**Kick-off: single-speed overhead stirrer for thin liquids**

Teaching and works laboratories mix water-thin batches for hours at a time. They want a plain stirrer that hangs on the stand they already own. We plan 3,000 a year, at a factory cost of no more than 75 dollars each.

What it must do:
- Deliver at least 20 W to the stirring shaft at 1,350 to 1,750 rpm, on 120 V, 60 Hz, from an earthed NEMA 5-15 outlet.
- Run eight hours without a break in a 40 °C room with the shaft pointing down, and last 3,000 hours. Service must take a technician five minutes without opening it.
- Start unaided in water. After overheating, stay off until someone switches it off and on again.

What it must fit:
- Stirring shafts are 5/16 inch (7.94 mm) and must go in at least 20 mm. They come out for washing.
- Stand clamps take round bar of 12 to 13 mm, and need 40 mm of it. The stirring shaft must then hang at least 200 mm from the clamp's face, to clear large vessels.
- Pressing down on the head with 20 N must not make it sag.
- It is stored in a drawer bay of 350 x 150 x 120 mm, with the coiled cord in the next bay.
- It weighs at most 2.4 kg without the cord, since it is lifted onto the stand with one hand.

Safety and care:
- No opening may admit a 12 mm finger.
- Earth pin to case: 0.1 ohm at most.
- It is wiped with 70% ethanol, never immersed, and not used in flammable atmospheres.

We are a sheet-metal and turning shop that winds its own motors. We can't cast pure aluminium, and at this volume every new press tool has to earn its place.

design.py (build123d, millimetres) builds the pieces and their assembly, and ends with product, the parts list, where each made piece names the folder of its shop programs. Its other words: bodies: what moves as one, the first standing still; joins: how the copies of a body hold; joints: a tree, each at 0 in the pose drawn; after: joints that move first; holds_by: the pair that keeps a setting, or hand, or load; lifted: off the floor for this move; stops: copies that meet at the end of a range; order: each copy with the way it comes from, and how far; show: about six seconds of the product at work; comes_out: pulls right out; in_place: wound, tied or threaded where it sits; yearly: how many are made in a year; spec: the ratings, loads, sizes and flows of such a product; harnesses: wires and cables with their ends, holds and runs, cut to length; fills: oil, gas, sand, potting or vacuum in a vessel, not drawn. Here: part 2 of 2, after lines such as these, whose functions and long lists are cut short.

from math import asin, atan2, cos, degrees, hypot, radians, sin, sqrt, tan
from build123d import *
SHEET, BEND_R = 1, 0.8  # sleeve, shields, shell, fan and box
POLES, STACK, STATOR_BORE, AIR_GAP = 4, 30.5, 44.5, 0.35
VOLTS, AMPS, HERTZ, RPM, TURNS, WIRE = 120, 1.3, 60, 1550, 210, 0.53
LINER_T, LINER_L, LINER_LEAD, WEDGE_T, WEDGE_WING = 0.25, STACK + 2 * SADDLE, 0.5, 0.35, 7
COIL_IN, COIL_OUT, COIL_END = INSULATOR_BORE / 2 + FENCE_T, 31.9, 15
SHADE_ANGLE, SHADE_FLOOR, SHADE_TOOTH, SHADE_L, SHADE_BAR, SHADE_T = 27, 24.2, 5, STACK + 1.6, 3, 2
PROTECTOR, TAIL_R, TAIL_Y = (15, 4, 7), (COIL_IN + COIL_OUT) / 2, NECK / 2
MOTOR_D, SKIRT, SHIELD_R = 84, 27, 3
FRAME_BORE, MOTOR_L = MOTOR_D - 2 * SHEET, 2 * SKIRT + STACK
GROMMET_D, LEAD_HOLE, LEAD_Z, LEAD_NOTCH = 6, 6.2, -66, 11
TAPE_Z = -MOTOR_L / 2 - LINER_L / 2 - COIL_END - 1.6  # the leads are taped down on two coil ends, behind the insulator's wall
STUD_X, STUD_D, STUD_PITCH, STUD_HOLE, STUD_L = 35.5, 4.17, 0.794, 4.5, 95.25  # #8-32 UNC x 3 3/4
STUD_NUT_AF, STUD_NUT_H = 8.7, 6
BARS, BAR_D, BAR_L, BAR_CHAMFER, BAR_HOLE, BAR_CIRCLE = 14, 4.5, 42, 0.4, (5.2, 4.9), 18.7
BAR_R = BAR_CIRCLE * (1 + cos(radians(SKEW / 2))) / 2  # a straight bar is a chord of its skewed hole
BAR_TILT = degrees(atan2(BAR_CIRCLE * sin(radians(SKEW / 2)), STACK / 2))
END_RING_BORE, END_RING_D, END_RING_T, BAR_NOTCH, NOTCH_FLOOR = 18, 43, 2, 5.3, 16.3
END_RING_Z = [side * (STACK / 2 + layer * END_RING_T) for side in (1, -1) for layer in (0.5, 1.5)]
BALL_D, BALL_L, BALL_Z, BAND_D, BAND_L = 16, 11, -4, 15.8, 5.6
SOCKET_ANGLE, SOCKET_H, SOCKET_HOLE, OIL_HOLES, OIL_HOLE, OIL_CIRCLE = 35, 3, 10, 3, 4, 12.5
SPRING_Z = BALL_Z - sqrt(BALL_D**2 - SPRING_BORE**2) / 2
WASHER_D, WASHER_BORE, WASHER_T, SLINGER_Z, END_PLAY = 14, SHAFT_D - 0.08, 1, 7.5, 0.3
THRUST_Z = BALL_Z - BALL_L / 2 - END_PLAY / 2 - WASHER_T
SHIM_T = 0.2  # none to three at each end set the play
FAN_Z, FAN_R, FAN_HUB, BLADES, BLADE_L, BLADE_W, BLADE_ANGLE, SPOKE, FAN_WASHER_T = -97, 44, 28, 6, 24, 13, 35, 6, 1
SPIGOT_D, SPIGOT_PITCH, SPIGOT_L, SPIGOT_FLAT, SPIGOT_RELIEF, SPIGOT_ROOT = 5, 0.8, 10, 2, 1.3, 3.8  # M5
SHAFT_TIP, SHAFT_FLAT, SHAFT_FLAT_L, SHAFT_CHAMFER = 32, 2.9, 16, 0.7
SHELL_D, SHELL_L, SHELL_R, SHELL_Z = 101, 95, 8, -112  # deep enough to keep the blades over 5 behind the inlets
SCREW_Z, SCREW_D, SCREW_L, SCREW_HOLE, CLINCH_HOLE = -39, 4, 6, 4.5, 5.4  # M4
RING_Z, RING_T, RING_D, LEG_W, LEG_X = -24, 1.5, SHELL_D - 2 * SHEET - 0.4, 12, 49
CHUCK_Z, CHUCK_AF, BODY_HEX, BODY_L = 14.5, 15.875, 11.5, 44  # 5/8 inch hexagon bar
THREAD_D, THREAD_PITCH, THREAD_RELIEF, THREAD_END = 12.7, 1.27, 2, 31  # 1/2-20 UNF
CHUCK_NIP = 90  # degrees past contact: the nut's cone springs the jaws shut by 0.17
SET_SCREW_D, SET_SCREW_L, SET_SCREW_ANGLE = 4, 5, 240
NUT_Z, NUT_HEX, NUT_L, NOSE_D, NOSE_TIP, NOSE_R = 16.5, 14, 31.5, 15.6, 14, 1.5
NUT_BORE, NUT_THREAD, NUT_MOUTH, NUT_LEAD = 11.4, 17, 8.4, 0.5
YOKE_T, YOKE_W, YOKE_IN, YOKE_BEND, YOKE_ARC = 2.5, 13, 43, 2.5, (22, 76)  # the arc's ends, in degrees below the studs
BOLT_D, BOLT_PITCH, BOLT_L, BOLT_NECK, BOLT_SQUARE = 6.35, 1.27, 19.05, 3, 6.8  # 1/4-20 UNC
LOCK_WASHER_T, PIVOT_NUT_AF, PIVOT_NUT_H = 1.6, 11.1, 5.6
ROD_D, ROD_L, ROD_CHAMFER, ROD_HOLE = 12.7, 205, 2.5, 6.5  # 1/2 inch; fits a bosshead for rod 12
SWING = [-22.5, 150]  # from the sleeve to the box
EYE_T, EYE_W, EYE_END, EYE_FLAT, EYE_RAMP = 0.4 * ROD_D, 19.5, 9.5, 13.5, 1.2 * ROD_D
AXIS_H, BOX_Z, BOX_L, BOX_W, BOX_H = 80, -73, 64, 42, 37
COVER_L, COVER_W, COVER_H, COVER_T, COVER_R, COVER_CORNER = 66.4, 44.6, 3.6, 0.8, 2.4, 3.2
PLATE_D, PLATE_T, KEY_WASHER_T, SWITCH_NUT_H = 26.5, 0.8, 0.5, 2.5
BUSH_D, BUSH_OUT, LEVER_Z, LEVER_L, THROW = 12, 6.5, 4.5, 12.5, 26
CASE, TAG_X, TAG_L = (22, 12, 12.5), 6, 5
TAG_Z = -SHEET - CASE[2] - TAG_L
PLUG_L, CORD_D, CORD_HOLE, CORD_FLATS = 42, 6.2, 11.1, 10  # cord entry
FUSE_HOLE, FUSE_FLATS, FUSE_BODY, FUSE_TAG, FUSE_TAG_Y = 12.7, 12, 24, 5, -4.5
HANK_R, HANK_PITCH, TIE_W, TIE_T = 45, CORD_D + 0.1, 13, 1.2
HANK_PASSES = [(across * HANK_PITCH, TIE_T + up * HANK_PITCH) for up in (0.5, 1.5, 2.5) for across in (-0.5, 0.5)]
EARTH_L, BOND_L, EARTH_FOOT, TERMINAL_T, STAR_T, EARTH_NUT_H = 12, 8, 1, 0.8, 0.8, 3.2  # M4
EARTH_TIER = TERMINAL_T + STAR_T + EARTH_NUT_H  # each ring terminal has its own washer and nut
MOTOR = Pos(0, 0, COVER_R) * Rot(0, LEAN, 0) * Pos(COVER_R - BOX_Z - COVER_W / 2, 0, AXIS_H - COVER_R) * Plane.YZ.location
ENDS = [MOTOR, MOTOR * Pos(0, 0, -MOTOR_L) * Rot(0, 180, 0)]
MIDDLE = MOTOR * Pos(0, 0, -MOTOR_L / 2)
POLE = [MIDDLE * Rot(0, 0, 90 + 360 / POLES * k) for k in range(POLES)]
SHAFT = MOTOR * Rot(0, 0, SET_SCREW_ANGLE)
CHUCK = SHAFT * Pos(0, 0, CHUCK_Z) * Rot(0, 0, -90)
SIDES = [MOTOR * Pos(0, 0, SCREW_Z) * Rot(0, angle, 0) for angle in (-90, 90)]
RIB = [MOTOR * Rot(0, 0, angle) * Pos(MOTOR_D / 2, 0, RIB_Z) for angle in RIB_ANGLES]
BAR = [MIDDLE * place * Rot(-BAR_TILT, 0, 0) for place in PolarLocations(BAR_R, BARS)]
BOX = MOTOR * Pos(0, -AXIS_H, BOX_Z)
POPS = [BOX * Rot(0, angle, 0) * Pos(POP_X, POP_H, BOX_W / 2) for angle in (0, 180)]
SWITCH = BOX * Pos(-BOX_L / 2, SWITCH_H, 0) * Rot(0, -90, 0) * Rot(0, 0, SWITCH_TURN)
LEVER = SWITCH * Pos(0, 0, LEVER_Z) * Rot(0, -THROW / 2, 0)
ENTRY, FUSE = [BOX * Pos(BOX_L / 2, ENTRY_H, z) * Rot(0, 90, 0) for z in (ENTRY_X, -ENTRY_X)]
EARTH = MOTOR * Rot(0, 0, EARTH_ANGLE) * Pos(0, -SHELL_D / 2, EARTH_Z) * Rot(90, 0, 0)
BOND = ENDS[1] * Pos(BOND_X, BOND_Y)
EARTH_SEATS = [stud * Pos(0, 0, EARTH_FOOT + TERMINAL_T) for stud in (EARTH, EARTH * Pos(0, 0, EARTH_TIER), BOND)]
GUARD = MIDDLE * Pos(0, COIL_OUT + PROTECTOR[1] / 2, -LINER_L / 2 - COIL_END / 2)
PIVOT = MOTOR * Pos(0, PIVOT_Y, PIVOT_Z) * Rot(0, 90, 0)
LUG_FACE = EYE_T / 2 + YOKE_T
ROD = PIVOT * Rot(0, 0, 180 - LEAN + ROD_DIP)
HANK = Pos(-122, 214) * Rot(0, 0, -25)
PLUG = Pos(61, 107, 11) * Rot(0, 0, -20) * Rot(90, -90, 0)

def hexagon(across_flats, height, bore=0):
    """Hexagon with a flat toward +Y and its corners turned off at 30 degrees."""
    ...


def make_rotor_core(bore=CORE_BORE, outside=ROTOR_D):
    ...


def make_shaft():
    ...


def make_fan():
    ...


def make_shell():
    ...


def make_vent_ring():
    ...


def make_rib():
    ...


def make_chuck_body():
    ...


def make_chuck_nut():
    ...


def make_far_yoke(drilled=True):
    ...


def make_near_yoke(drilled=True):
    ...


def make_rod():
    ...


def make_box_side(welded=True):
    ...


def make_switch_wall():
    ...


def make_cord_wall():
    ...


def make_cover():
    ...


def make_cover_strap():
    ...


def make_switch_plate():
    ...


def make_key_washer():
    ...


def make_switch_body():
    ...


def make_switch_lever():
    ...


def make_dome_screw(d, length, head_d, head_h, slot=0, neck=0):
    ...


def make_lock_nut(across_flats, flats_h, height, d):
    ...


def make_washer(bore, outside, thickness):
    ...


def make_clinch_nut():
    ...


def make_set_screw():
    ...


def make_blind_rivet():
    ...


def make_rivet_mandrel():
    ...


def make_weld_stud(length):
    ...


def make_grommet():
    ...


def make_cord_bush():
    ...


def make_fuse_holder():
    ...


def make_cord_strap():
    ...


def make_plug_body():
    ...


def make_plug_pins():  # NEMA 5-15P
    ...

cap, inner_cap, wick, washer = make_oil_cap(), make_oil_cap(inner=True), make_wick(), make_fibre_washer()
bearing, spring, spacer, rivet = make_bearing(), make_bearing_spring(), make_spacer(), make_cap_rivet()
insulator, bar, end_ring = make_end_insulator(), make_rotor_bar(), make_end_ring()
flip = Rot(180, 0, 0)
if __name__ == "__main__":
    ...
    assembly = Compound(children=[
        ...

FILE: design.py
        *[end * Pos(0, 0, BALL_Z) * bearing for end in ENDS],  # Bearing
        *[end * Pos(0, 0, SPRING_Z) * flip * spring for end in ENDS],  # Bearing spring
        SHAFT * make_shaft(),  # Shaft-1
        MIDDLE * make_rotor_core(),  # Rotor core-1
        *[place * bar for place in BAR],  # Rotor bar
        *[MIDDLE * Rot(0, 0, degrees(atan2(z * tan(radians(BAR_TILT)), BAR_R))) * Pos(0, 0, z - END_RING_T / 2) * end_ring for z in END_RING_Z],  # End ring
        *[end * Pos(0, 0, -SKIRT) * spacer for end in ENDS],  # Spacer
        *[end * Pos(0, 0, THRUST_Z - SHIM_T) * make_washer(8, 14, SHIM_T) for end in ENDS],  # Shim
        *[end * Pos(0, 0, THRUST_Z) * washer for end in ENDS],  # Thrust washer
        *[end * Pos(0, 0, SLINGER_Z) * washer for end in ENDS],  # Oil slinger
        SHAFT * Pos(0, 0, FAN_Z - SHEET) * make_fan(),  # Fan-1
        SHAFT * Pos(0, 0, FAN_Z - SHEET) * flip * make_washer(5.3, 10, FAN_WASHER_T),  # Fan washer-1
        SHAFT * Pos(0, 0, FAN_Z - SHEET - FAN_WASHER_T) * flip * make_lock_nut(8, 4.7, 6.2, SPIGOT_D),  # Fan nut-1
        CHUCK * make_chuck_body(),  # Chuck body-1
        CHUCK * Pos(0, SHAFT_FLAT + SET_SCREW_L, BODY_HEX / 2) * Rot(-90, 0, 0) * make_set_screw(),  # Set screw-1
        CHUCK * Pos(0, 0, NUT_Z) * Rot(0, 0, 30) * make_chuck_nut(),  # Chuck nut-1
        *[ENDS[1] * Pos(x, 0) * make_dome_screw(STUD_D, STUD_L, 7.8, 3, slot=1.2) for x in (STUD_X, -STUD_X)],  # Through bolt
        *[MOTOR * Pos(x, 0, YOKE_T) * make_lock_nut(STUD_NUT_AF, 4.2, STUD_NUT_H, STUD_D) for x in (-STUD_X, STUD_X)],  # Stud nut
        MOTOR * make_near_yoke(),  # Near yoke-1
        MOTOR * make_far_yoke(),  # Far yoke-1
        ROD * make_rod(),  # Support rod-1
        PIVOT * Pos(0, 0, -LUG_FACE) * flip * make_dome_screw(BOLT_D, BOLT_L, 14.3, 3, neck=BOLT_NECK),  # Pivot bolt-1
        PIVOT * Pos(0, 0, LUG_FACE) * make_washer(6.6, 12.3, LOCK_WASHER_T),  # Pivot spring washer-1
        PIVOT * Pos(0, 0, LUG_FACE + LOCK_WASHER_T) * hexagon(PIVOT_NUT_AF, PIVOT_NUT_H, BOLT_D),  # Pivot nut-1
        MOTOR * Pos(0, 0, RING_Z) * make_vent_ring(),  # Vent ring-1
        *[side * Pos(0, 0, LEG_X - RING_T) * flip * make_clinch_nut() for side in SIDES],  # Clinch nut
        *[place * Plane.XZ.offset(-RING_T / 2).location * make_rib() for place in RIB],  # Rib
        MOTOR * Pos(0, 0, SHELL_Z) * make_shell(),  # Shell-1
        *[side * Pos(0, 0, SHELL_D / 2) * Rot(0, 0, -45) * make_dome_screw(SCREW_D, SCREW_L, 7.2, 2.6, slot=1) for side in SIDES],  # Shell screw
        *[MOTOR * Pos(0, -d / 2, LEAD_Z) * Rot(90, 0, 0) * make_grommet() for d in (MOTOR_D, SHELL_D)],  # Grommet
        *[BOX * Rot(0, a, 0) * Pos(0, 0, BOX_W / 2 - SHEET) * make_box_side() for a in (0, 180)],  # Box side
        BOX * Pos(-BOX_L / 2, 0) * Rot(0, 90, 0) * make_switch_wall(),  # Switch wall-1
        BOX * Pos(BOX_L / 2, 0) * Rot(0, -90, 0) * make_cord_wall(),  # Cord wall-1
        BOX * Rot(-90, 0, 0) * make_cover(),  # Cover-1
        BOX * Pos(0, COVER_T) * Rot(-90, 0, 0) * make_cover_strap(),  # Cover strap-1
        *[place * make_blind_rivet() for place in POPS],  # Blind rivet
        *[place * make_rivet_mandrel() for place in POPS],  # Blind rivet mandrel
        SWITCH * make_switch_body(),  # Toggle switch-1
        LEVER * make_switch_lever(),  # Toggle lever-1
        SWITCH * make_switch_plate(),  # Switch plate-1
        SWITCH * Pos(0, 0, PLATE_T) * make_key_washer(),  # Key washer-1
        SWITCH * Pos(0, 0, PLATE_T + KEY_WASHER_T) * Rot(0, 0, 15) * hexagon(14, SWITCH_NUT_H, BUSH_D),  # Switch nut-1
        EARTH * make_weld_stud(EARTH_L),  # Earth stud-1
        BOND * make_weld_stud(BOND_L),  # Frame earth stud-1
        *[seat * make_washer(4.3, 8, STAR_T) for seat in EARTH_SEATS],  # Earth washer
        *[seat * Pos(0, 0, STAR_T) * hexagon(7, EARTH_NUT_H, 4) for seat in EARTH_SEATS],  # Earth nut
        ENTRY * make_cord_bush(),  # Cord bush-1
        FUSE * make_fuse_holder(),  # Fuse holder-1
        PLUG * make_plug_body(),  # Plug-1
        PLUG * make_plug_pins(),  # Plug pins-1
        HANK * make_cord_strap(),  # Cord strap-1
    ])


def at(frame, x=0, y=0, z=0):
    return list((frame * Pos(x, y, z)).position)


def way(frame, x, y, z):
    return list(Vector(at(frame, x, y, z)) - frame.position)


def made(folder, material, finish, **more):
    return {"folder": folder, "material": material, "finish": finish, **more}


def bought(name, material, finish, grams, **more):
    return {"bought": name, "material": material, "finish": finish, "grams": grams, **more}


def thread(male, d, pitch, z0, z1):
    return [{"male": male, "d": d, "pitch": pitch, "from": [0, 0, z0], "to": [0, 0, z1]}]


def put(copies, frame, *moves):
    """A step of assembly: the moves lead from the copies' place outward."""
    return {"put": copies.split(", "), "path": [way(frame, *move) for move in moves]}


def several(name, count, n=1):
    """The nth set of so many copies."""
    return ", ".join(f"{name}-{count * (n - 1) + k + 1}" for k in range(count))


def end_steps(n, *welded):
    end = ENDS[n - 1]
    inside = (several("Feeder wick", OIL_HOLES, n), f"Bearing-{n}", f"Wick-{4 * n - 3}", f"Wick-{4 * n - 2}", f"Bearing spring-{n}", f"Inner oil cap-{n}")
    outside = (f"Wick-{4 * n - 1}", f"Wick-{4 * n}", f"Oil cap-{n}", several("Cap rivet", 4, n))
    steps = [put(copy, end, (0, 0, z)) for copies, z in ((welded, 20), (inside, -40), (outside, 20)) for copy in copies]
    return {"group": f"end {n}", "steps": [{"put": [SHIELDS[n - 1]]}, *steps, put(f"Oil tube-{n}", end, (0, 40, 0))]}


def wire_end(copy, by, frame, place, out, **more):
    return {"on": copy, "by": by, "at": at(frame, *place), "out": way(frame, *out), **more}


def passing(frame, place, along, **more):
    return {"at": at(frame, *place), "along": way(frame, *along), **more}


def via(*points):
    return [at(MOTOR, *point) for point in points]


def coil_end(n, side):
    return wire_end(f"Field coil-{n}", "solder", POLE[n - 1], (TAIL_R, side * TAIL_Y, -LINER_L / 2 - COIL_END), (-0.4, side * 0.7, -0.6))


def link(name, start, end, *run, wire="AWG22 PTFE yellow", after="Thermal protector-1"):
    return {"name": name, "after": after, "ends": {"a": start, "b": end}, "runs": [["a", *run, "b"]], "wires": [[name, "a.1", "b.1", wire, AMPS]]}


STEEL, CORE_STEEL, CHUCK_STEEL = "steel DC01", "electrical steel M400-50A", "free-cutting steel 11SMnPb30"
BAR_STEEL, YOKE_STEEL = "mild steel S235", "structural steel S355"
BLACK, PLATED = "black paint", "zinc steel"
TOGGLE = "toggle switch M12, on-off, SPST, 6 A 125 V, solder tags, 5 N"
CORD_SET = "mains cord set, 7 ft SVT 18/3, moulded 5-15P plug, 10 A 125 V"
BLIND_RIVET = "steel blind rivet 3.2 x 6, dome, zinc steel, grip 0.5 to 3"  # it swells in bare holes and earths the cover
EACH_POLE, SHIELDS = range(1, POLES + 1), ("End shield-1", "Rear shield-1")

TURN = [at(HANK, HANK_R * sin(radians(a)), HANK_R * (cos(radians(a)) - 1), CORD_D) for a in range(45, 360, 45)]
UPRIGHT = [at(HANK, *p) for p in ((40, -3, 22), (70, -3, 37), (98, -2, 55), (104, 0, 78), (76, 2, 90), (42, 3, 72), (26, 3, 38))]
BIGHT = [at(HANK, *p) for p in ((-45, 18, 20), (-85, 32, 12), (-110, 8, 8), (-85, -14, 14), (-40, 0, 16))]

# Live runs through the fuse, the switch, the protector and the four coils in series, and back through a splice to neutral.
# Each soldered joint is sleeved
SPLICE = passing(BOX, (0, 9, 11), (1, 0, -0.2), by="splice", fitted_in_place=True)
MAINS = {
    "name": "Mains", "after": "Cord bush-1",
    "ends": {
        "plug": wire_end("Plug-1", "mould", PLUG, (0, 0, PLUG_L), (0, 0, 1)),
        "jacket": passing(ENTRY, (0, 0, -13), (0, 0, -1), by="strip"),
        "fuse": wire_end("Fuse holder-1", "solder", FUSE, (-1.5, 0, 1 - FUSE_BODY - FUSE_TAG), (-1, 0, 0)),
        "earth": wire_end("Earth stud-1", "ring M4", EARTH, (0, 0, EARTH_FOOT), (1, 0, 0), fitted_in_place=True),
        "splice": SPLICE,
    },
    "holds": {
        "bush": passing(ENTRY, (0, 0, -1.5), (0, 0, -1), by="Cord bush-1"),
        **{f"strap {n}": passing(HANK, (0, y, z), (1, 0, 0), by="Cord strap-1") for n, (y, z) in enumerate(HANK_PASSES, 1)},
    },
    "runs": [["jacket", 11.5, "bush", 342, *TURN[3:], "strap 1", 285, *TURN, "strap 2", 260, *TURN, "strap 3", 290, *TURN, "strap 5",
              290, *UPRIGHT, "strap 6", 240, *BIGHT, "strap 4", 175, "plug"],
             ["jacket", 24, "fuse"], ["jacket", 55, *via((10, -62, -70), (17, -54, -78)), "earth"], ["jacket", 20.5, "splice"]],
    "cables": [{"kind": "3x0.82 mains cord SVT 18/3, black", "d": CORD_D, "from": "plug", "to": "jacket",
                "cores": [["L", "1", "1", "black", AMPS], ["N", "2", "2", "white", AMPS], ["PE", "3", "3", "green", 0]]}],
    "wires": [["L", "jacket.1", "fuse.1", "AWG18 black", AMPS],
              ["N", "jacket.2", "splice.1", "AWG18 white", AMPS],
              ["PE", "jacket.3", "earth.1", "AWG18 green"]],
}
# The motor's leads are long enough to be threaded through the shell before it slides on; the spare lies looped in the box.
LEADS = {
    "name": "Motor leads", "after": "Grommet-1",
    "ends": {
        "protector": wire_end("Thermal protector-1", "solder", GUARD, (PROTECTOR[0] / 2, 0, 2), (1, 0, 0)),
        "winding": {**coil_end(POLES, 1), "out": way(MOTOR, 0, -0.9, -0.4)},
        "load": wire_end("Toggle switch-1", "solder", SWITCH, (-TAG_X, 0, TAG_Z), (0, 0, -1), after="Switch nut-1"),
        "splice": {**SPLICE, "along": [-v for v in SPLICE["along"]], "mates": "Mains.splice", "after": "Cord bush-1"},
    },
    "holds": {
        "side tape": passing(MOTOR, (TAIL_R + 1, -6, TAPE_Z), (0, 1, 0), by="tape", on="Field coil-4"),
        "low tape": passing(MOTOR, (3, -TAIL_R - 1, TAPE_Z), (1, 0, 0), by="tape", on="Field coil-3"),
        "in box": passing(MOTOR, (-6, -56, -57), (-1, -0.2, 0)),
    },
    "runs": [["protector", 55, *via((24, 24, -74)), "side tape", 41, *via((22, -23, TAPE_Z)), "low tape", 97,
              *via((-6, -34, TAPE_Z + 4), (0, -38, LEAD_Z), (0, -56, LEAD_Z), (5, -64, -63), (12, -63, -58), (11, -56, -57)), "in box"],
             ["winding", 14, "side tape"],
             ["in box", 55, *via((-14, -61, -57), (-12, -73, -57), (-5, -75, -63), (-5, -69, -68)), "load"],
             ["in box", 60, *via((-20, -56, -57), (-26, -63, -56), (-19, -70, -56)), "splice"]],
    "wires": [["L switched", "load.1", "protector.1", "AWG20 PTFE black", AMPS], ["N", "splice.1", "winding.1", "AWG20 PTFE white", AMPS]],
}
FRAME_EARTH = {
    "name": "Frame earth", "after": "@end 2",
    "ends": {"frame": wire_end("Frame earth stud-1", "ring M4", BOND, (0, 0, EARTH_FOOT), (1, -0.2, 0)),
             "box": wire_end("Earth stud-1", "ring M4", EARTH, (0, 0, EARTH_FOOT + EARTH_TIER), (1, -0.2, 0), fitted_in_place=True, after="Earth nut-1")},
    "holds": {"tape": passing(MOTOR, (0, -MOTOR_D / 2 - 0.8, LEAD_Z - 12), (0, 0, 1), by="tape", on="Sleeve-1")},
    "runs": [["frame", 26, "tape", 115, *via((0, -47, LEAD_Z - 2), (0, -53, LEAD_Z - 1), (5, -60, -69), (18, -59, -66), (26, -58, -57), (28, -49, -62), (27, -51, -76), (23, -56, -88)), "box"]],
    "wires": [["PE", "frame.1", "box.1", "AWG20 PTFE green-yellow"]],
}
ROTOR_BARS, END_RINGS = several("Rotor bar", BARS).split(", "), several("End ring", len(END_RING_Z)).split(", ")
NUT_GRIP = at(PIVOT, 0, PIVOT_NUT_AF / 2, LUG_FACE + LOCK_WASHER_T + PIVOT_NUT_H / 2)
CHUCK_GRIP = at(CHUCK, CHUCK_AF / 2, 0, NUT_Z + NUT_HEX / 2)

product = {
    "name": "Overhead stirrer motor, 1/30 hp, 1550 rpm",
    "yearly": 3000,
    "pieces": {
        "Sleeve": made("sleeve", STEEL, BLACK, set=True),
        "Stator": made("stator", CORE_STEEL, "steel"),
        "Shading ring": made("shading_ring", "copper ETP", "copper", set=True),
        "End insulator": made("end_insulator", "PBT-GF30 V0", "black plastic"),
        "Slot liner": made("slot_liner", "polyester film", "white plastic"),
        "Slot wedge": made("slot_wedge", "polyester film", "white plastic"),
        "Field coil": made("field_coil", "copper winding", "copper"),
        "End shield": made("end_shield", STEEL, BLACK),
        "Rear shield": made("rear_shield", STEEL, BLACK),
        "Oil cap": made("oil_cap", STEEL, BLACK),
        "Inner oil cap": made("inner_oil_cap", STEEL, BLACK),
        "Oil tube": made("oil_tube", "PA6", "black plastic"),
        "Wick": made("wick", "felt", "felt"),
        "Feeder wick": made("feeder_wick", "felt", "felt"),
        "Bearing": made("bearing", "sintered bronze", "bronze"),  # oil-filled
        "Bearing spring": made("bearing_spring", "spring steel", "blackened steel", flexible=True),
        "Shaft": made("shaft", "steel C45", "steel"),
        "Rotor core": made("rotor_core", CORE_STEEL, "steel"),
        "Rotor bar": made("rotor_bar", "copper ETP", "copper"),
        "End ring": made("end_ring", "copper ETP", "copper"),
        "Spacer": made("spacer", BAR_STEEL, "steel"),
        "Thrust washer": made("fibre_washer", "vulcanised fibre", "#8a5a34 plastic"),
        "Oil slinger": made("fibre_washer", "vulcanised fibre", "#8a5a34 plastic"),
        "Fan": made("fan", STEEL, PLATED),
        "Chuck body": made("chuck_body", CHUCK_STEEL, "nickel plated", threads=thread(True, THREAD_D, THREAD_PITCH, BODY_HEX + THREAD_RELIEF, THREAD_END)),
        "Chuck nut": made("chuck_nut", CHUCK_STEEL, "nickel plated", threads=thread(False, THREAD_D, THREAD_PITCH, 0, NUT_THREAD)),
        "Near yoke": made("near_yoke", YOKE_STEEL, PLATED),
        "Far yoke": made("far_yoke", YOKE_STEEL, PLATED),
        "Support rod": made("rod", BAR_STEEL, PLATED),
        "Vent ring": made("vent_ring", STEEL, BLACK),
        "Rib": made("rib", STEEL, BLACK),
        "Shell": made("shell", STEEL, BLACK),
        "Box side": made("box_side", STEEL, BLACK),
        "Switch wall": made("switch_wall", STEEL, BLACK),
        "Cord wall": made("cord_wall", STEEL, BLACK),
        "Cover": made("cover", STEEL, BLACK),
        "Cover strap": made("cover_strap", STEEL, BLACK),
        "Switch plate": made("switch_plate", STEEL, PLATED),
        "Key washer": made("key_washer", STEEL, PLATED),
        "Thermal protector": bought("bimetal thermal protector 130 C, 3 A 120 V, self-holding until the mains is switched off, sleeved", "polyester", "white plastic", 2),
        "Shim": bought("shim ring 8 x 14 x 0.2, steel, DIN 988", "steel", "steel", 0.16),
        "Cap rivet": {"bought": "RIVET 2x2.6", "finish": BLACK},
        "Fan washer": {"bought": "ISO7089 M5"},
        "Fan nut": {"bought": "ISO7040 M5"},
        "Set screw": {"bought": "ISO4026 M4x5", "finish": "blackened steel"},  # set with thread-locker
        "Through bolt": bought("slotted round head motor bolt #8-32 x 3 3/4", "steel", "blackened steel", 10, threads=thread(True, STUD_D, STUD_PITCH, -STUD_L, 5 - MOTOR_L)),
        "Stud nut": bought("nylon-insert lock nut #8-32", "steel", PLATED, 1.6, threads=thread(False, STUD_D, STUD_PITCH, 0, STUD_NUT_H)),
        "Pivot bolt": bought("carriage bolt 1/4-20 x 3/4, short square neck", "steel", PLATED, 7, threads=thread(True, BOLT_D, BOLT_PITCH, -BOLT_L, -LUG_FACE - EYE_T / 2)),
        "Pivot spring washer": bought("spring lock washer 1/4 inch", "spring steel", PLATED, 1),
        "Pivot nut": bought("hexagon nut 1/4-20", "steel", PLATED, 3.3, threads=thread(False, BOLT_D, BOLT_PITCH, 0, PIVOT_NUT_H)),
        "Shell screw": bought("slotted round head screw M4 x 6, with locking patch", "steel", PLATED, 1.1, threads=thread(True, SCREW_D, 0.7, -SCREW_L, 0)),
        "Clinch nut": {"bought": "CLINCH M4"},
        "Grommet": bought("rubber grommet for a 6 mm hole, 6 x 4, 1.5 mm panel", "rubber", "black rubber", 0.23),
        "Blind rivet": bought(BLIND_RIVET, "mild steel", "dark grey paint", 0.46, set=True),
        "Blind rivet mandrel": bought(BLIND_RIVET, "mild steel", PLATED, 0.16),
        "Toggle switch": bought(TOGGLE, "brass", "nickel plated", 18, threads=thread(True, BUSH_D, 1, 0, BUSH_OUT)),
        "Toggle lever": bought(TOGGLE, "brass", "nickel plated", 4),
        "Switch nut": bought("thin panel nut M12x1, hexagon 14, 2.5 thick", "steel", PLATED, 1.2, threads=thread(False, BUSH_D, 1, 0, SWITCH_NUT_H)),
        "Earth stud": bought("weld stud M4 x 12, ISO 13918 PT, mild steel, copper plated", BAR_STEEL, "copper", 1.1, threads=thread(True, 4, 0.7, 2, EARTH_L)),
        "Frame earth stud": bought("weld stud M4 x 8, ISO 13918 PT, mild steel, copper plated", BAR_STEEL, "copper", 0.7, threads=thread(True, 4, 0.7, 2, BOND_L)),
        "Earth washer": bought("toothed lock washer M4", "spring steel", PLATED, 0.2),
        "Earth nut": {"bought": "ISO4032 M4"},
        "Cord bush": bought("snap-in strain relief for SVT cord, 7/16 inch hole, 1 mm panel", "pa6", "black plastic", 1.2),
        "Fuse holder": bought("snap-in panel fuse holder, touch-safe screw cap, solder tags, with 5 x 20 fuse T1.6 A 250 V", "PBT-GF30 V0", "black plastic", 6),
        "Plug": bought(CORD_SET, "pvc", "black plastic", 20),
        "Plug pins": bought(CORD_SET, "brass", "brass", 7),
        "Cord strap": bought("hook-and-loop cable tie, 13 wide", "nylon webbing", "black rubber", 1),
    },
    "bodies": {
        "frame": ["Sleeve-1"],
        "rotor": ["Shaft-1", "Rotor core-1", *ROTOR_BARS, *END_RINGS, "Fan-1", "Fan washer-1", "Fan nut-1", "Chuck body-1", "Set screw-1",
                  *[f"{name}-{n}" for name in ("Spacer", "Shim", "Thrust washer", "Oil slinger") for n in (1, 2)]],
        "chuck nut": ["Chuck nut-1"],
        "rod": ["Support rod-1"],
        "pivot nut": ["Pivot nut-1"],
        "lever": ["Toggle lever-1"],
    },
    "joins": [
        ["Stator-1", "Sleeve-1", "press"],
        ["Vent ring-1", "Sleeve-1", "weld"],  # TIG tacks, as on the ribs
        *[[f"Rib-{n}", "Sleeve-1", "weld"] for n in range(1, len(RIB) + 1)],
        *[[f"Clinch nut-{n}", "Vent ring-1", "press"] for n in (1, 2)],  # clinched
        *[["Sleeve-1", shield, "stake"] for shield in SHIELDS],
        *[[f"Shading ring-{n}", "Stator-1", "stake"] for n in EACH_POLE],
        # The glue is the winding's varnish; the protector is also taped on
        *[[f"End insulator-{n}", "Stator-1", "glue"] for n in (1, 2)],
        *[[f"Slot liner-{n}", other, "glue"] for n in EACH_POLE for other in ("Stator-1", f"Field coil-{n}", f"Slot wedge-{n}")],
        ["Thermal protector-1", "Field coil-1", "glue"],
        *[[f"Oil tube-{n}", other, "press"] for n, shield in enumerate(SHIELDS, 1) for other in (shield, f"Inner oil cap-{n}")],
        *[[bar, ring, "solder"] for bar in ROTOR_BARS for ring in END_RINGS],  # torch-brazed with copper-phosphorus
        ["Shaft-1", "Rotor core-1", "press"],
        *[["Shaft-1", copy, "press"] for copy in ("Thrust washer-1", "Thrust washer-2", "Oil slinger-1", "Oil slinger-2")],
        *[[wall, other, "weld"] for wall in ("Switch wall-1", "Cord wall-1") for other in ("Box side-1", "Box side-2", "Shell-1")],  # spot welds
        ["Cover strap-1", "Cover-1", "weld"],  # spot welds
        ["Earth stud-1", "Shell-1", "weld"],  # stud welds
        ["Frame earth stud-1", "Rear shield-1", "weld"],
        *[[copy, "Cord wall-1", "snap"] for copy in ("Cord bush-1", "Fuse holder-1")],
        *[[f"Blind rivet mandrel-{n}", f"Blind rivet-{n}", "crimp"] for n in (1, 2)],  # gripped as the rivet is set
    ],
    "joints": [
        {"name": "shaft", "type": "hinge", "on": "frame", "moves": "rotor", "at": at(MOTOR), "axis": way(MOTOR, 0, 0, 1)},
        {"name": "chuck", "type": "screw", "on": "rotor", "moves": "chuck nut", "at": at(CHUCK, z=THREAD_END), "axis": way(CHUCK, 0, 0, 1),
         "pitch": THREAD_PITCH, "range": [-CHUCK_NIP, 7920], "comes_out": True, "holds_by": ["Chuck body-1", "Chuck nut-1"]},
        {"name": "clamp", "type": "screw", "on": "frame", "moves": "pivot nut", "at": at(PIVOT), "axis": way(PIVOT, 0, 0, 1),
         "pitch": BOLT_PITCH, "range": [0, 2160], "comes_out": True, "holds_by": ["Pivot spring washer-1", "Pivot nut-1"]},
        {"name": "swing", "type": "hinge", "on": "frame", "moves": "rod", "at": at(PIVOT), "axis": way(PIVOT, 0, 0, 1),
         "range": SWING, "after": {"clamp": 180}, "lifted": True, "holds_by": ["Far yoke-1", "Support rod-1"]},
        {"name": "toggle", "type": "hinge", "on": "frame", "moves": "lever", "at": at(LEVER), "axis": way(LEVER, 0, 1, 0),
         "range": [0, THROW], "holds_by": ["Toggle switch-1", "Toggle lever-1"]},
    ],
    "order": [
        {"put": ["Sleeve-1"]},
        *[put(f"Rib-{n}", place, (15, 0, 0)) for n, place in enumerate(RIB, 1)],
        {"group": "ring", "steps": [{"put": ["Vent ring-1"]}, *[put(f"Clinch nut-{n}", SIDES[n - 1], (0, 0, -10)) for n in (1, 2)]]},
        put("@ring", MOTOR, (0, 0, 60)),
        end_steps(1),
        put("@end 1", ENDS[0], (0, 0, 70)),
        {"group": "stator", "steps": [
            {"put": ["Stator-1"]},
            *[put(f"Shading ring-{n}", POLE[n - 1] * Rot(0, 0, SHADE_ANGLE), (-8, 0, 0), (0, 0, 40)) for n in EACH_POLE],
            *[put(f"End insulator-{n}", end, (0, 0, 20)) for n, end in enumerate(ENDS, 1)],
            put(several("Slot liner", POLES), MOTOR, (0, 0, 60)),
            *[{"put": [f"Field coil-{n}"], "in_place": "wound"} for n in EACH_POLE],
            put(several("Slot wedge", POLES), MOTOR, (0, 0, 60)),
            put("Thermal protector-1", MOTOR, (0, 20, 0))]},
        put("@stator", MOTOR, (0, 0, -90)),  # down two pins in the bolt holes, until it lands on the staked front shield
        put("Grommet-1", MOTOR, (0, -15, 0)),
        {"group": "rotor", "steps": [
            {"put": ["Rotor core-1"]},
            *[put(copy, MOTOR, (0, 0, z)) for copy, z in zip(END_RINGS, END_RING_Z)],
            *[put(copy, place, (0, 0, 50)) for copy, place in zip(ROTOR_BARS, BAR)],
            put("Shaft-1", MOTOR, (0, 0, 100)),
            *[put(f"{name}-{n}", ENDS[n - 1], (0, 0, 70)) for name in ("Spacer", "Shim", "Thrust washer") for n in (1, 2)]]},
        put("@rotor", MOTOR, (0, 0, -130)),
        end_steps(2, "Frame earth stud-1"),
        put("@end 2", ENDS[1], (0, 0, 70)),
        put("Through bolt-1, Through bolt-2", MOTOR, (0, 0, -110)),
        *[put(copies, MOTOR, (0, 0, 50)) for copies in ("Near yoke-1, Far yoke-1", "Stud nut-1, Stud nut-2", "Oil slinger-1")],
        *[put(copy, MOTOR, (0, 0, -40)) for copy in ("Earth washer-3", "Earth nut-3", "Oil slinger-2", "Fan-1", "Fan washer-1", "Fan nut-1")],
        {"group": "shell", "steps": [
            {"put": ["Switch wall-1"]},
            put("Box side-1", BOX, (0, 0, 20)),
            put("Cord wall-1", BOX, (20, 0, 0)),
            put("Box side-2", BOX, (0, 0, -20)),
            put("Shell-1", BOX, (0, 40, 0)),
            put("Earth stud-1", EARTH, (0, 0, 45)),
            put("Grommet-2", BOX, (0, -45, 0))]},
        put("@shell", MOTOR, (0, 0, -100)),  # the motor's leads are on by now, and are fed through its grommet as it slides on
        *[put(f"Shell screw-{n}", SIDES[n - 1], (0, 0, 20)) for n in (1, 2)],
        put("Toggle switch-1, Toggle lever-1", BOX, (22, 0, 0), (0, -40, 0)),
        *[put(copy, SWITCH, (0, 0, 30)) for copy in ("Switch plate-1", "Key washer-1", "Switch nut-1")],
        put("Plug-1, Plug pins-1", PLUG, (0, 0, -30)),  # comes moulded on the cord
        put("Cord bush-1", ENTRY, (0, 0, 20)),
        *[put(copy, EARTH, (0, 0, 45)) for copy in ("Earth washer-1", "Earth nut-1", "Earth washer-2", "Earth nut-2")],
        put("Fuse holder-1", FUSE, (0, 0, 35)),
        {"group": "cover", "steps": [{"put": ["Cover-1"]}, put("Cover strap-1", BOX, (0, 20, 0))]},
        put("@cover", BOX, (0, -30, 0)),
        *[put(f"Blind rivet-{n}, Blind rivet mandrel-{n}", POPS[n - 1], (0, 0, 15)) for n in (1, 2)],
        put("Support rod-1", ROD, (30, 0, 0)),
        put("Pivot bolt-1", PIVOT, (0, 0, -30)),
        *[put(copy, PIVOT, (0, 0, 25)) for copy in ("Pivot spring washer-1", "Pivot nut-1")],
        put("Chuck body-1", CHUCK, (0, 0, 30)),
        put("Set screw-1", CHUCK, (0, 15, 0)),
        put("Chuck nut-1", CHUCK, (0, 0, 40)),
        {"put": ["Cord strap-1"], "in_place": "tied"},
    ],
    "fills": [{"in": f"Inner oil cap-{n}", "of": "mineral oil", "litres": 0.004} for n in (1, 2)],  # SAE 20, soaked up by the felts
    "stops": [
        {"joint": "swing", "at": SWING[0], "between": ["Support rod-1", "Sleeve-1"]},
        {"joint": "swing", "at": SWING[1], "between": ["Support rod-1", "Cover-1"]},
    ],

    "harnesses": [
        MAINS, LEADS, FRAME_EARTH,
        link("Fused live", wire_end("Fuse holder-1", "solder", FUSE, (0, FUSE_TAG_Y, -FUSE_BODY - FUSE_TAG), (-0.5, 0, -1)),
             wire_end("Toggle switch-1", "solder", SWITCH, (TAG_X, 0, TAG_Z), (-0.5, 0, -1)), 24, wire="AWG18 PTFE black", after="Fuse holder-1"),
        link("Protector link", wire_end("Thermal protector-1", "solder", GUARD, (PROTECTOR[0] / 2, 0, -2), (1, 0, 0)), {**coil_end(1, -1), "out": way(MOTOR, 0.8, 0.2, -0.6)}, 20),
        *[link(f"Coil link {n}", coil_end(n, 1), coil_end(n + 1, -1), 32) for n in range(1, POLES)],  # neighbours are wound opposite ways
    ],
    "show": [
        {"move": {"chuck": 720}, "seconds": 1},
        {"move": {"chuck": 0}, "seconds": 1},
        {"move": {"toggle": THROW}, "seconds": 0.4},
        {"move": {"shaft": 2160}, "seconds": 3.2, "steady": True},
        {"move": {"toggle": 0}, "seconds": 0.4},
    ],
    "spec": {
        "volts": VOLTS, "watts": 77, "rpm": RPM,  # from the mains, for 25 W at the shaft
        "grams": 2750, "meets": ["ethanol"], "wetted": [], "range_c": [5, 40],
        "mates": [["Support rod-1", "rod 12"]],
        "loads": [{"joint": "shaft", "newton_metres": 0.153}, {"joint": "swing", "newton_metres": 3},
                  {"on": "Support rod-1", "newtons": 25, "way": way(ROD, 0, 1, 0), "at": at(ROD, 120)}],
        "acts": [
            {"act": "slacken the pivot nut with a spanner", "joint": "clamp", "from": 0, "to": 180, "grip": "Pivot nut-1", "at": NUT_GRIP, "hold": "Shell-1",
             "by": [["Pivot nut-1", "Pivot spring washer-1"]], "curve": [[0, 4000], [45, 500], [180, 200]], "source": "worked"},
            {"act": "swing the rod square to the shaft", "joint": "swing", "from": 0, "to": 94, "grip": "Support rod-1", "at": at(ROD, ROD_L - 30), "hold": "Shell-1",
             "by": [["Support rod-1", "Far yoke-1"], ["Support rod-1", "Near yoke-1"]], "curve": [[0, -1], [47, -0.6], [94, 0.15]], "source": "worked"},
            {"act": "tighten the pivot nut with a spanner", "joint": "clamp", "from": 180, "to": 0, "grip": "Pivot nut-1", "at": NUT_GRIP, "hold": "Shell-1",
             "by": [["Pivot nut-1", "Pivot spring washer-1"]], "curve": [[180, 250], [45, 600], [0, 5000]], "source": "worked"},
            {"act": "lift", "grip": "Shell-1", "at": at(MOTOR, -SHELL_D / 2, 0, -55), "by": ["weight"], "curve": [[0, 0], [2, 27], [300, 27]], "source": "worked"},
            {"act": "slide the rod into a bosshead", "mate": "bosshead for rod 12", "grip": "Shell-1", "at": at(ROD, ROD_L - 20),
             "by": ["weight"], "curve": [[0, 0], [3, 4], [40, 4]], "source": "worked"},
            {"act": "slacken the chuck", "joint": "chuck", "from": 0, "to": 360, "grip": "Chuck nut-1", "at": CHUCK_GRIP, "hold": "Chuck body-1",
             "by": [["Chuck nut-1", "Chuck body-1"]], "curve": [[0, 30], [360, 10]], "source": "worked"},
            {"act": "insert the stirring shaft", "mate": "stainless rod 7.94 diameter", "grip": "Chuck body-1", "at": at(CHUCK, z=BODY_L), "hold": "Shell-1",
             "by": ["friction in the reamed bore"], "curve": [[0, 1.5], [26, 2]], "source": "worked"},
            {"act": "tighten the chuck with a spanner", "joint": "chuck", "from": 360, "to": -45, "grip": "Chuck nut-1", "at": CHUCK_GRIP, "hold": "Chuck body-1",
             "by": [["Chuck nut-1", "Chuck body-1"], "the stirring shaft between the jaws"], "curve": [[360, 10], [0, 30], [-32, 120], [-45, 2500]], "source": "worked"},
            *[{"act": act, "joint": "toggle", "from": a, "to": b, "grip": "Toggle lever-1", "at": at(LEVER, z=LEVER_L), "hold": "Support rod-1",
               "by": ["Toggle switch-1"], "curve": [[a, 2], [(3 * a + b) / 4, 5], [THROW / 2, 0], [b, -2]], "source": "usual force of such a switch"}
              for act, a, b in (("switch on", 0, THROW), ("switch off", THROW, 0))],
        ],
    },
}
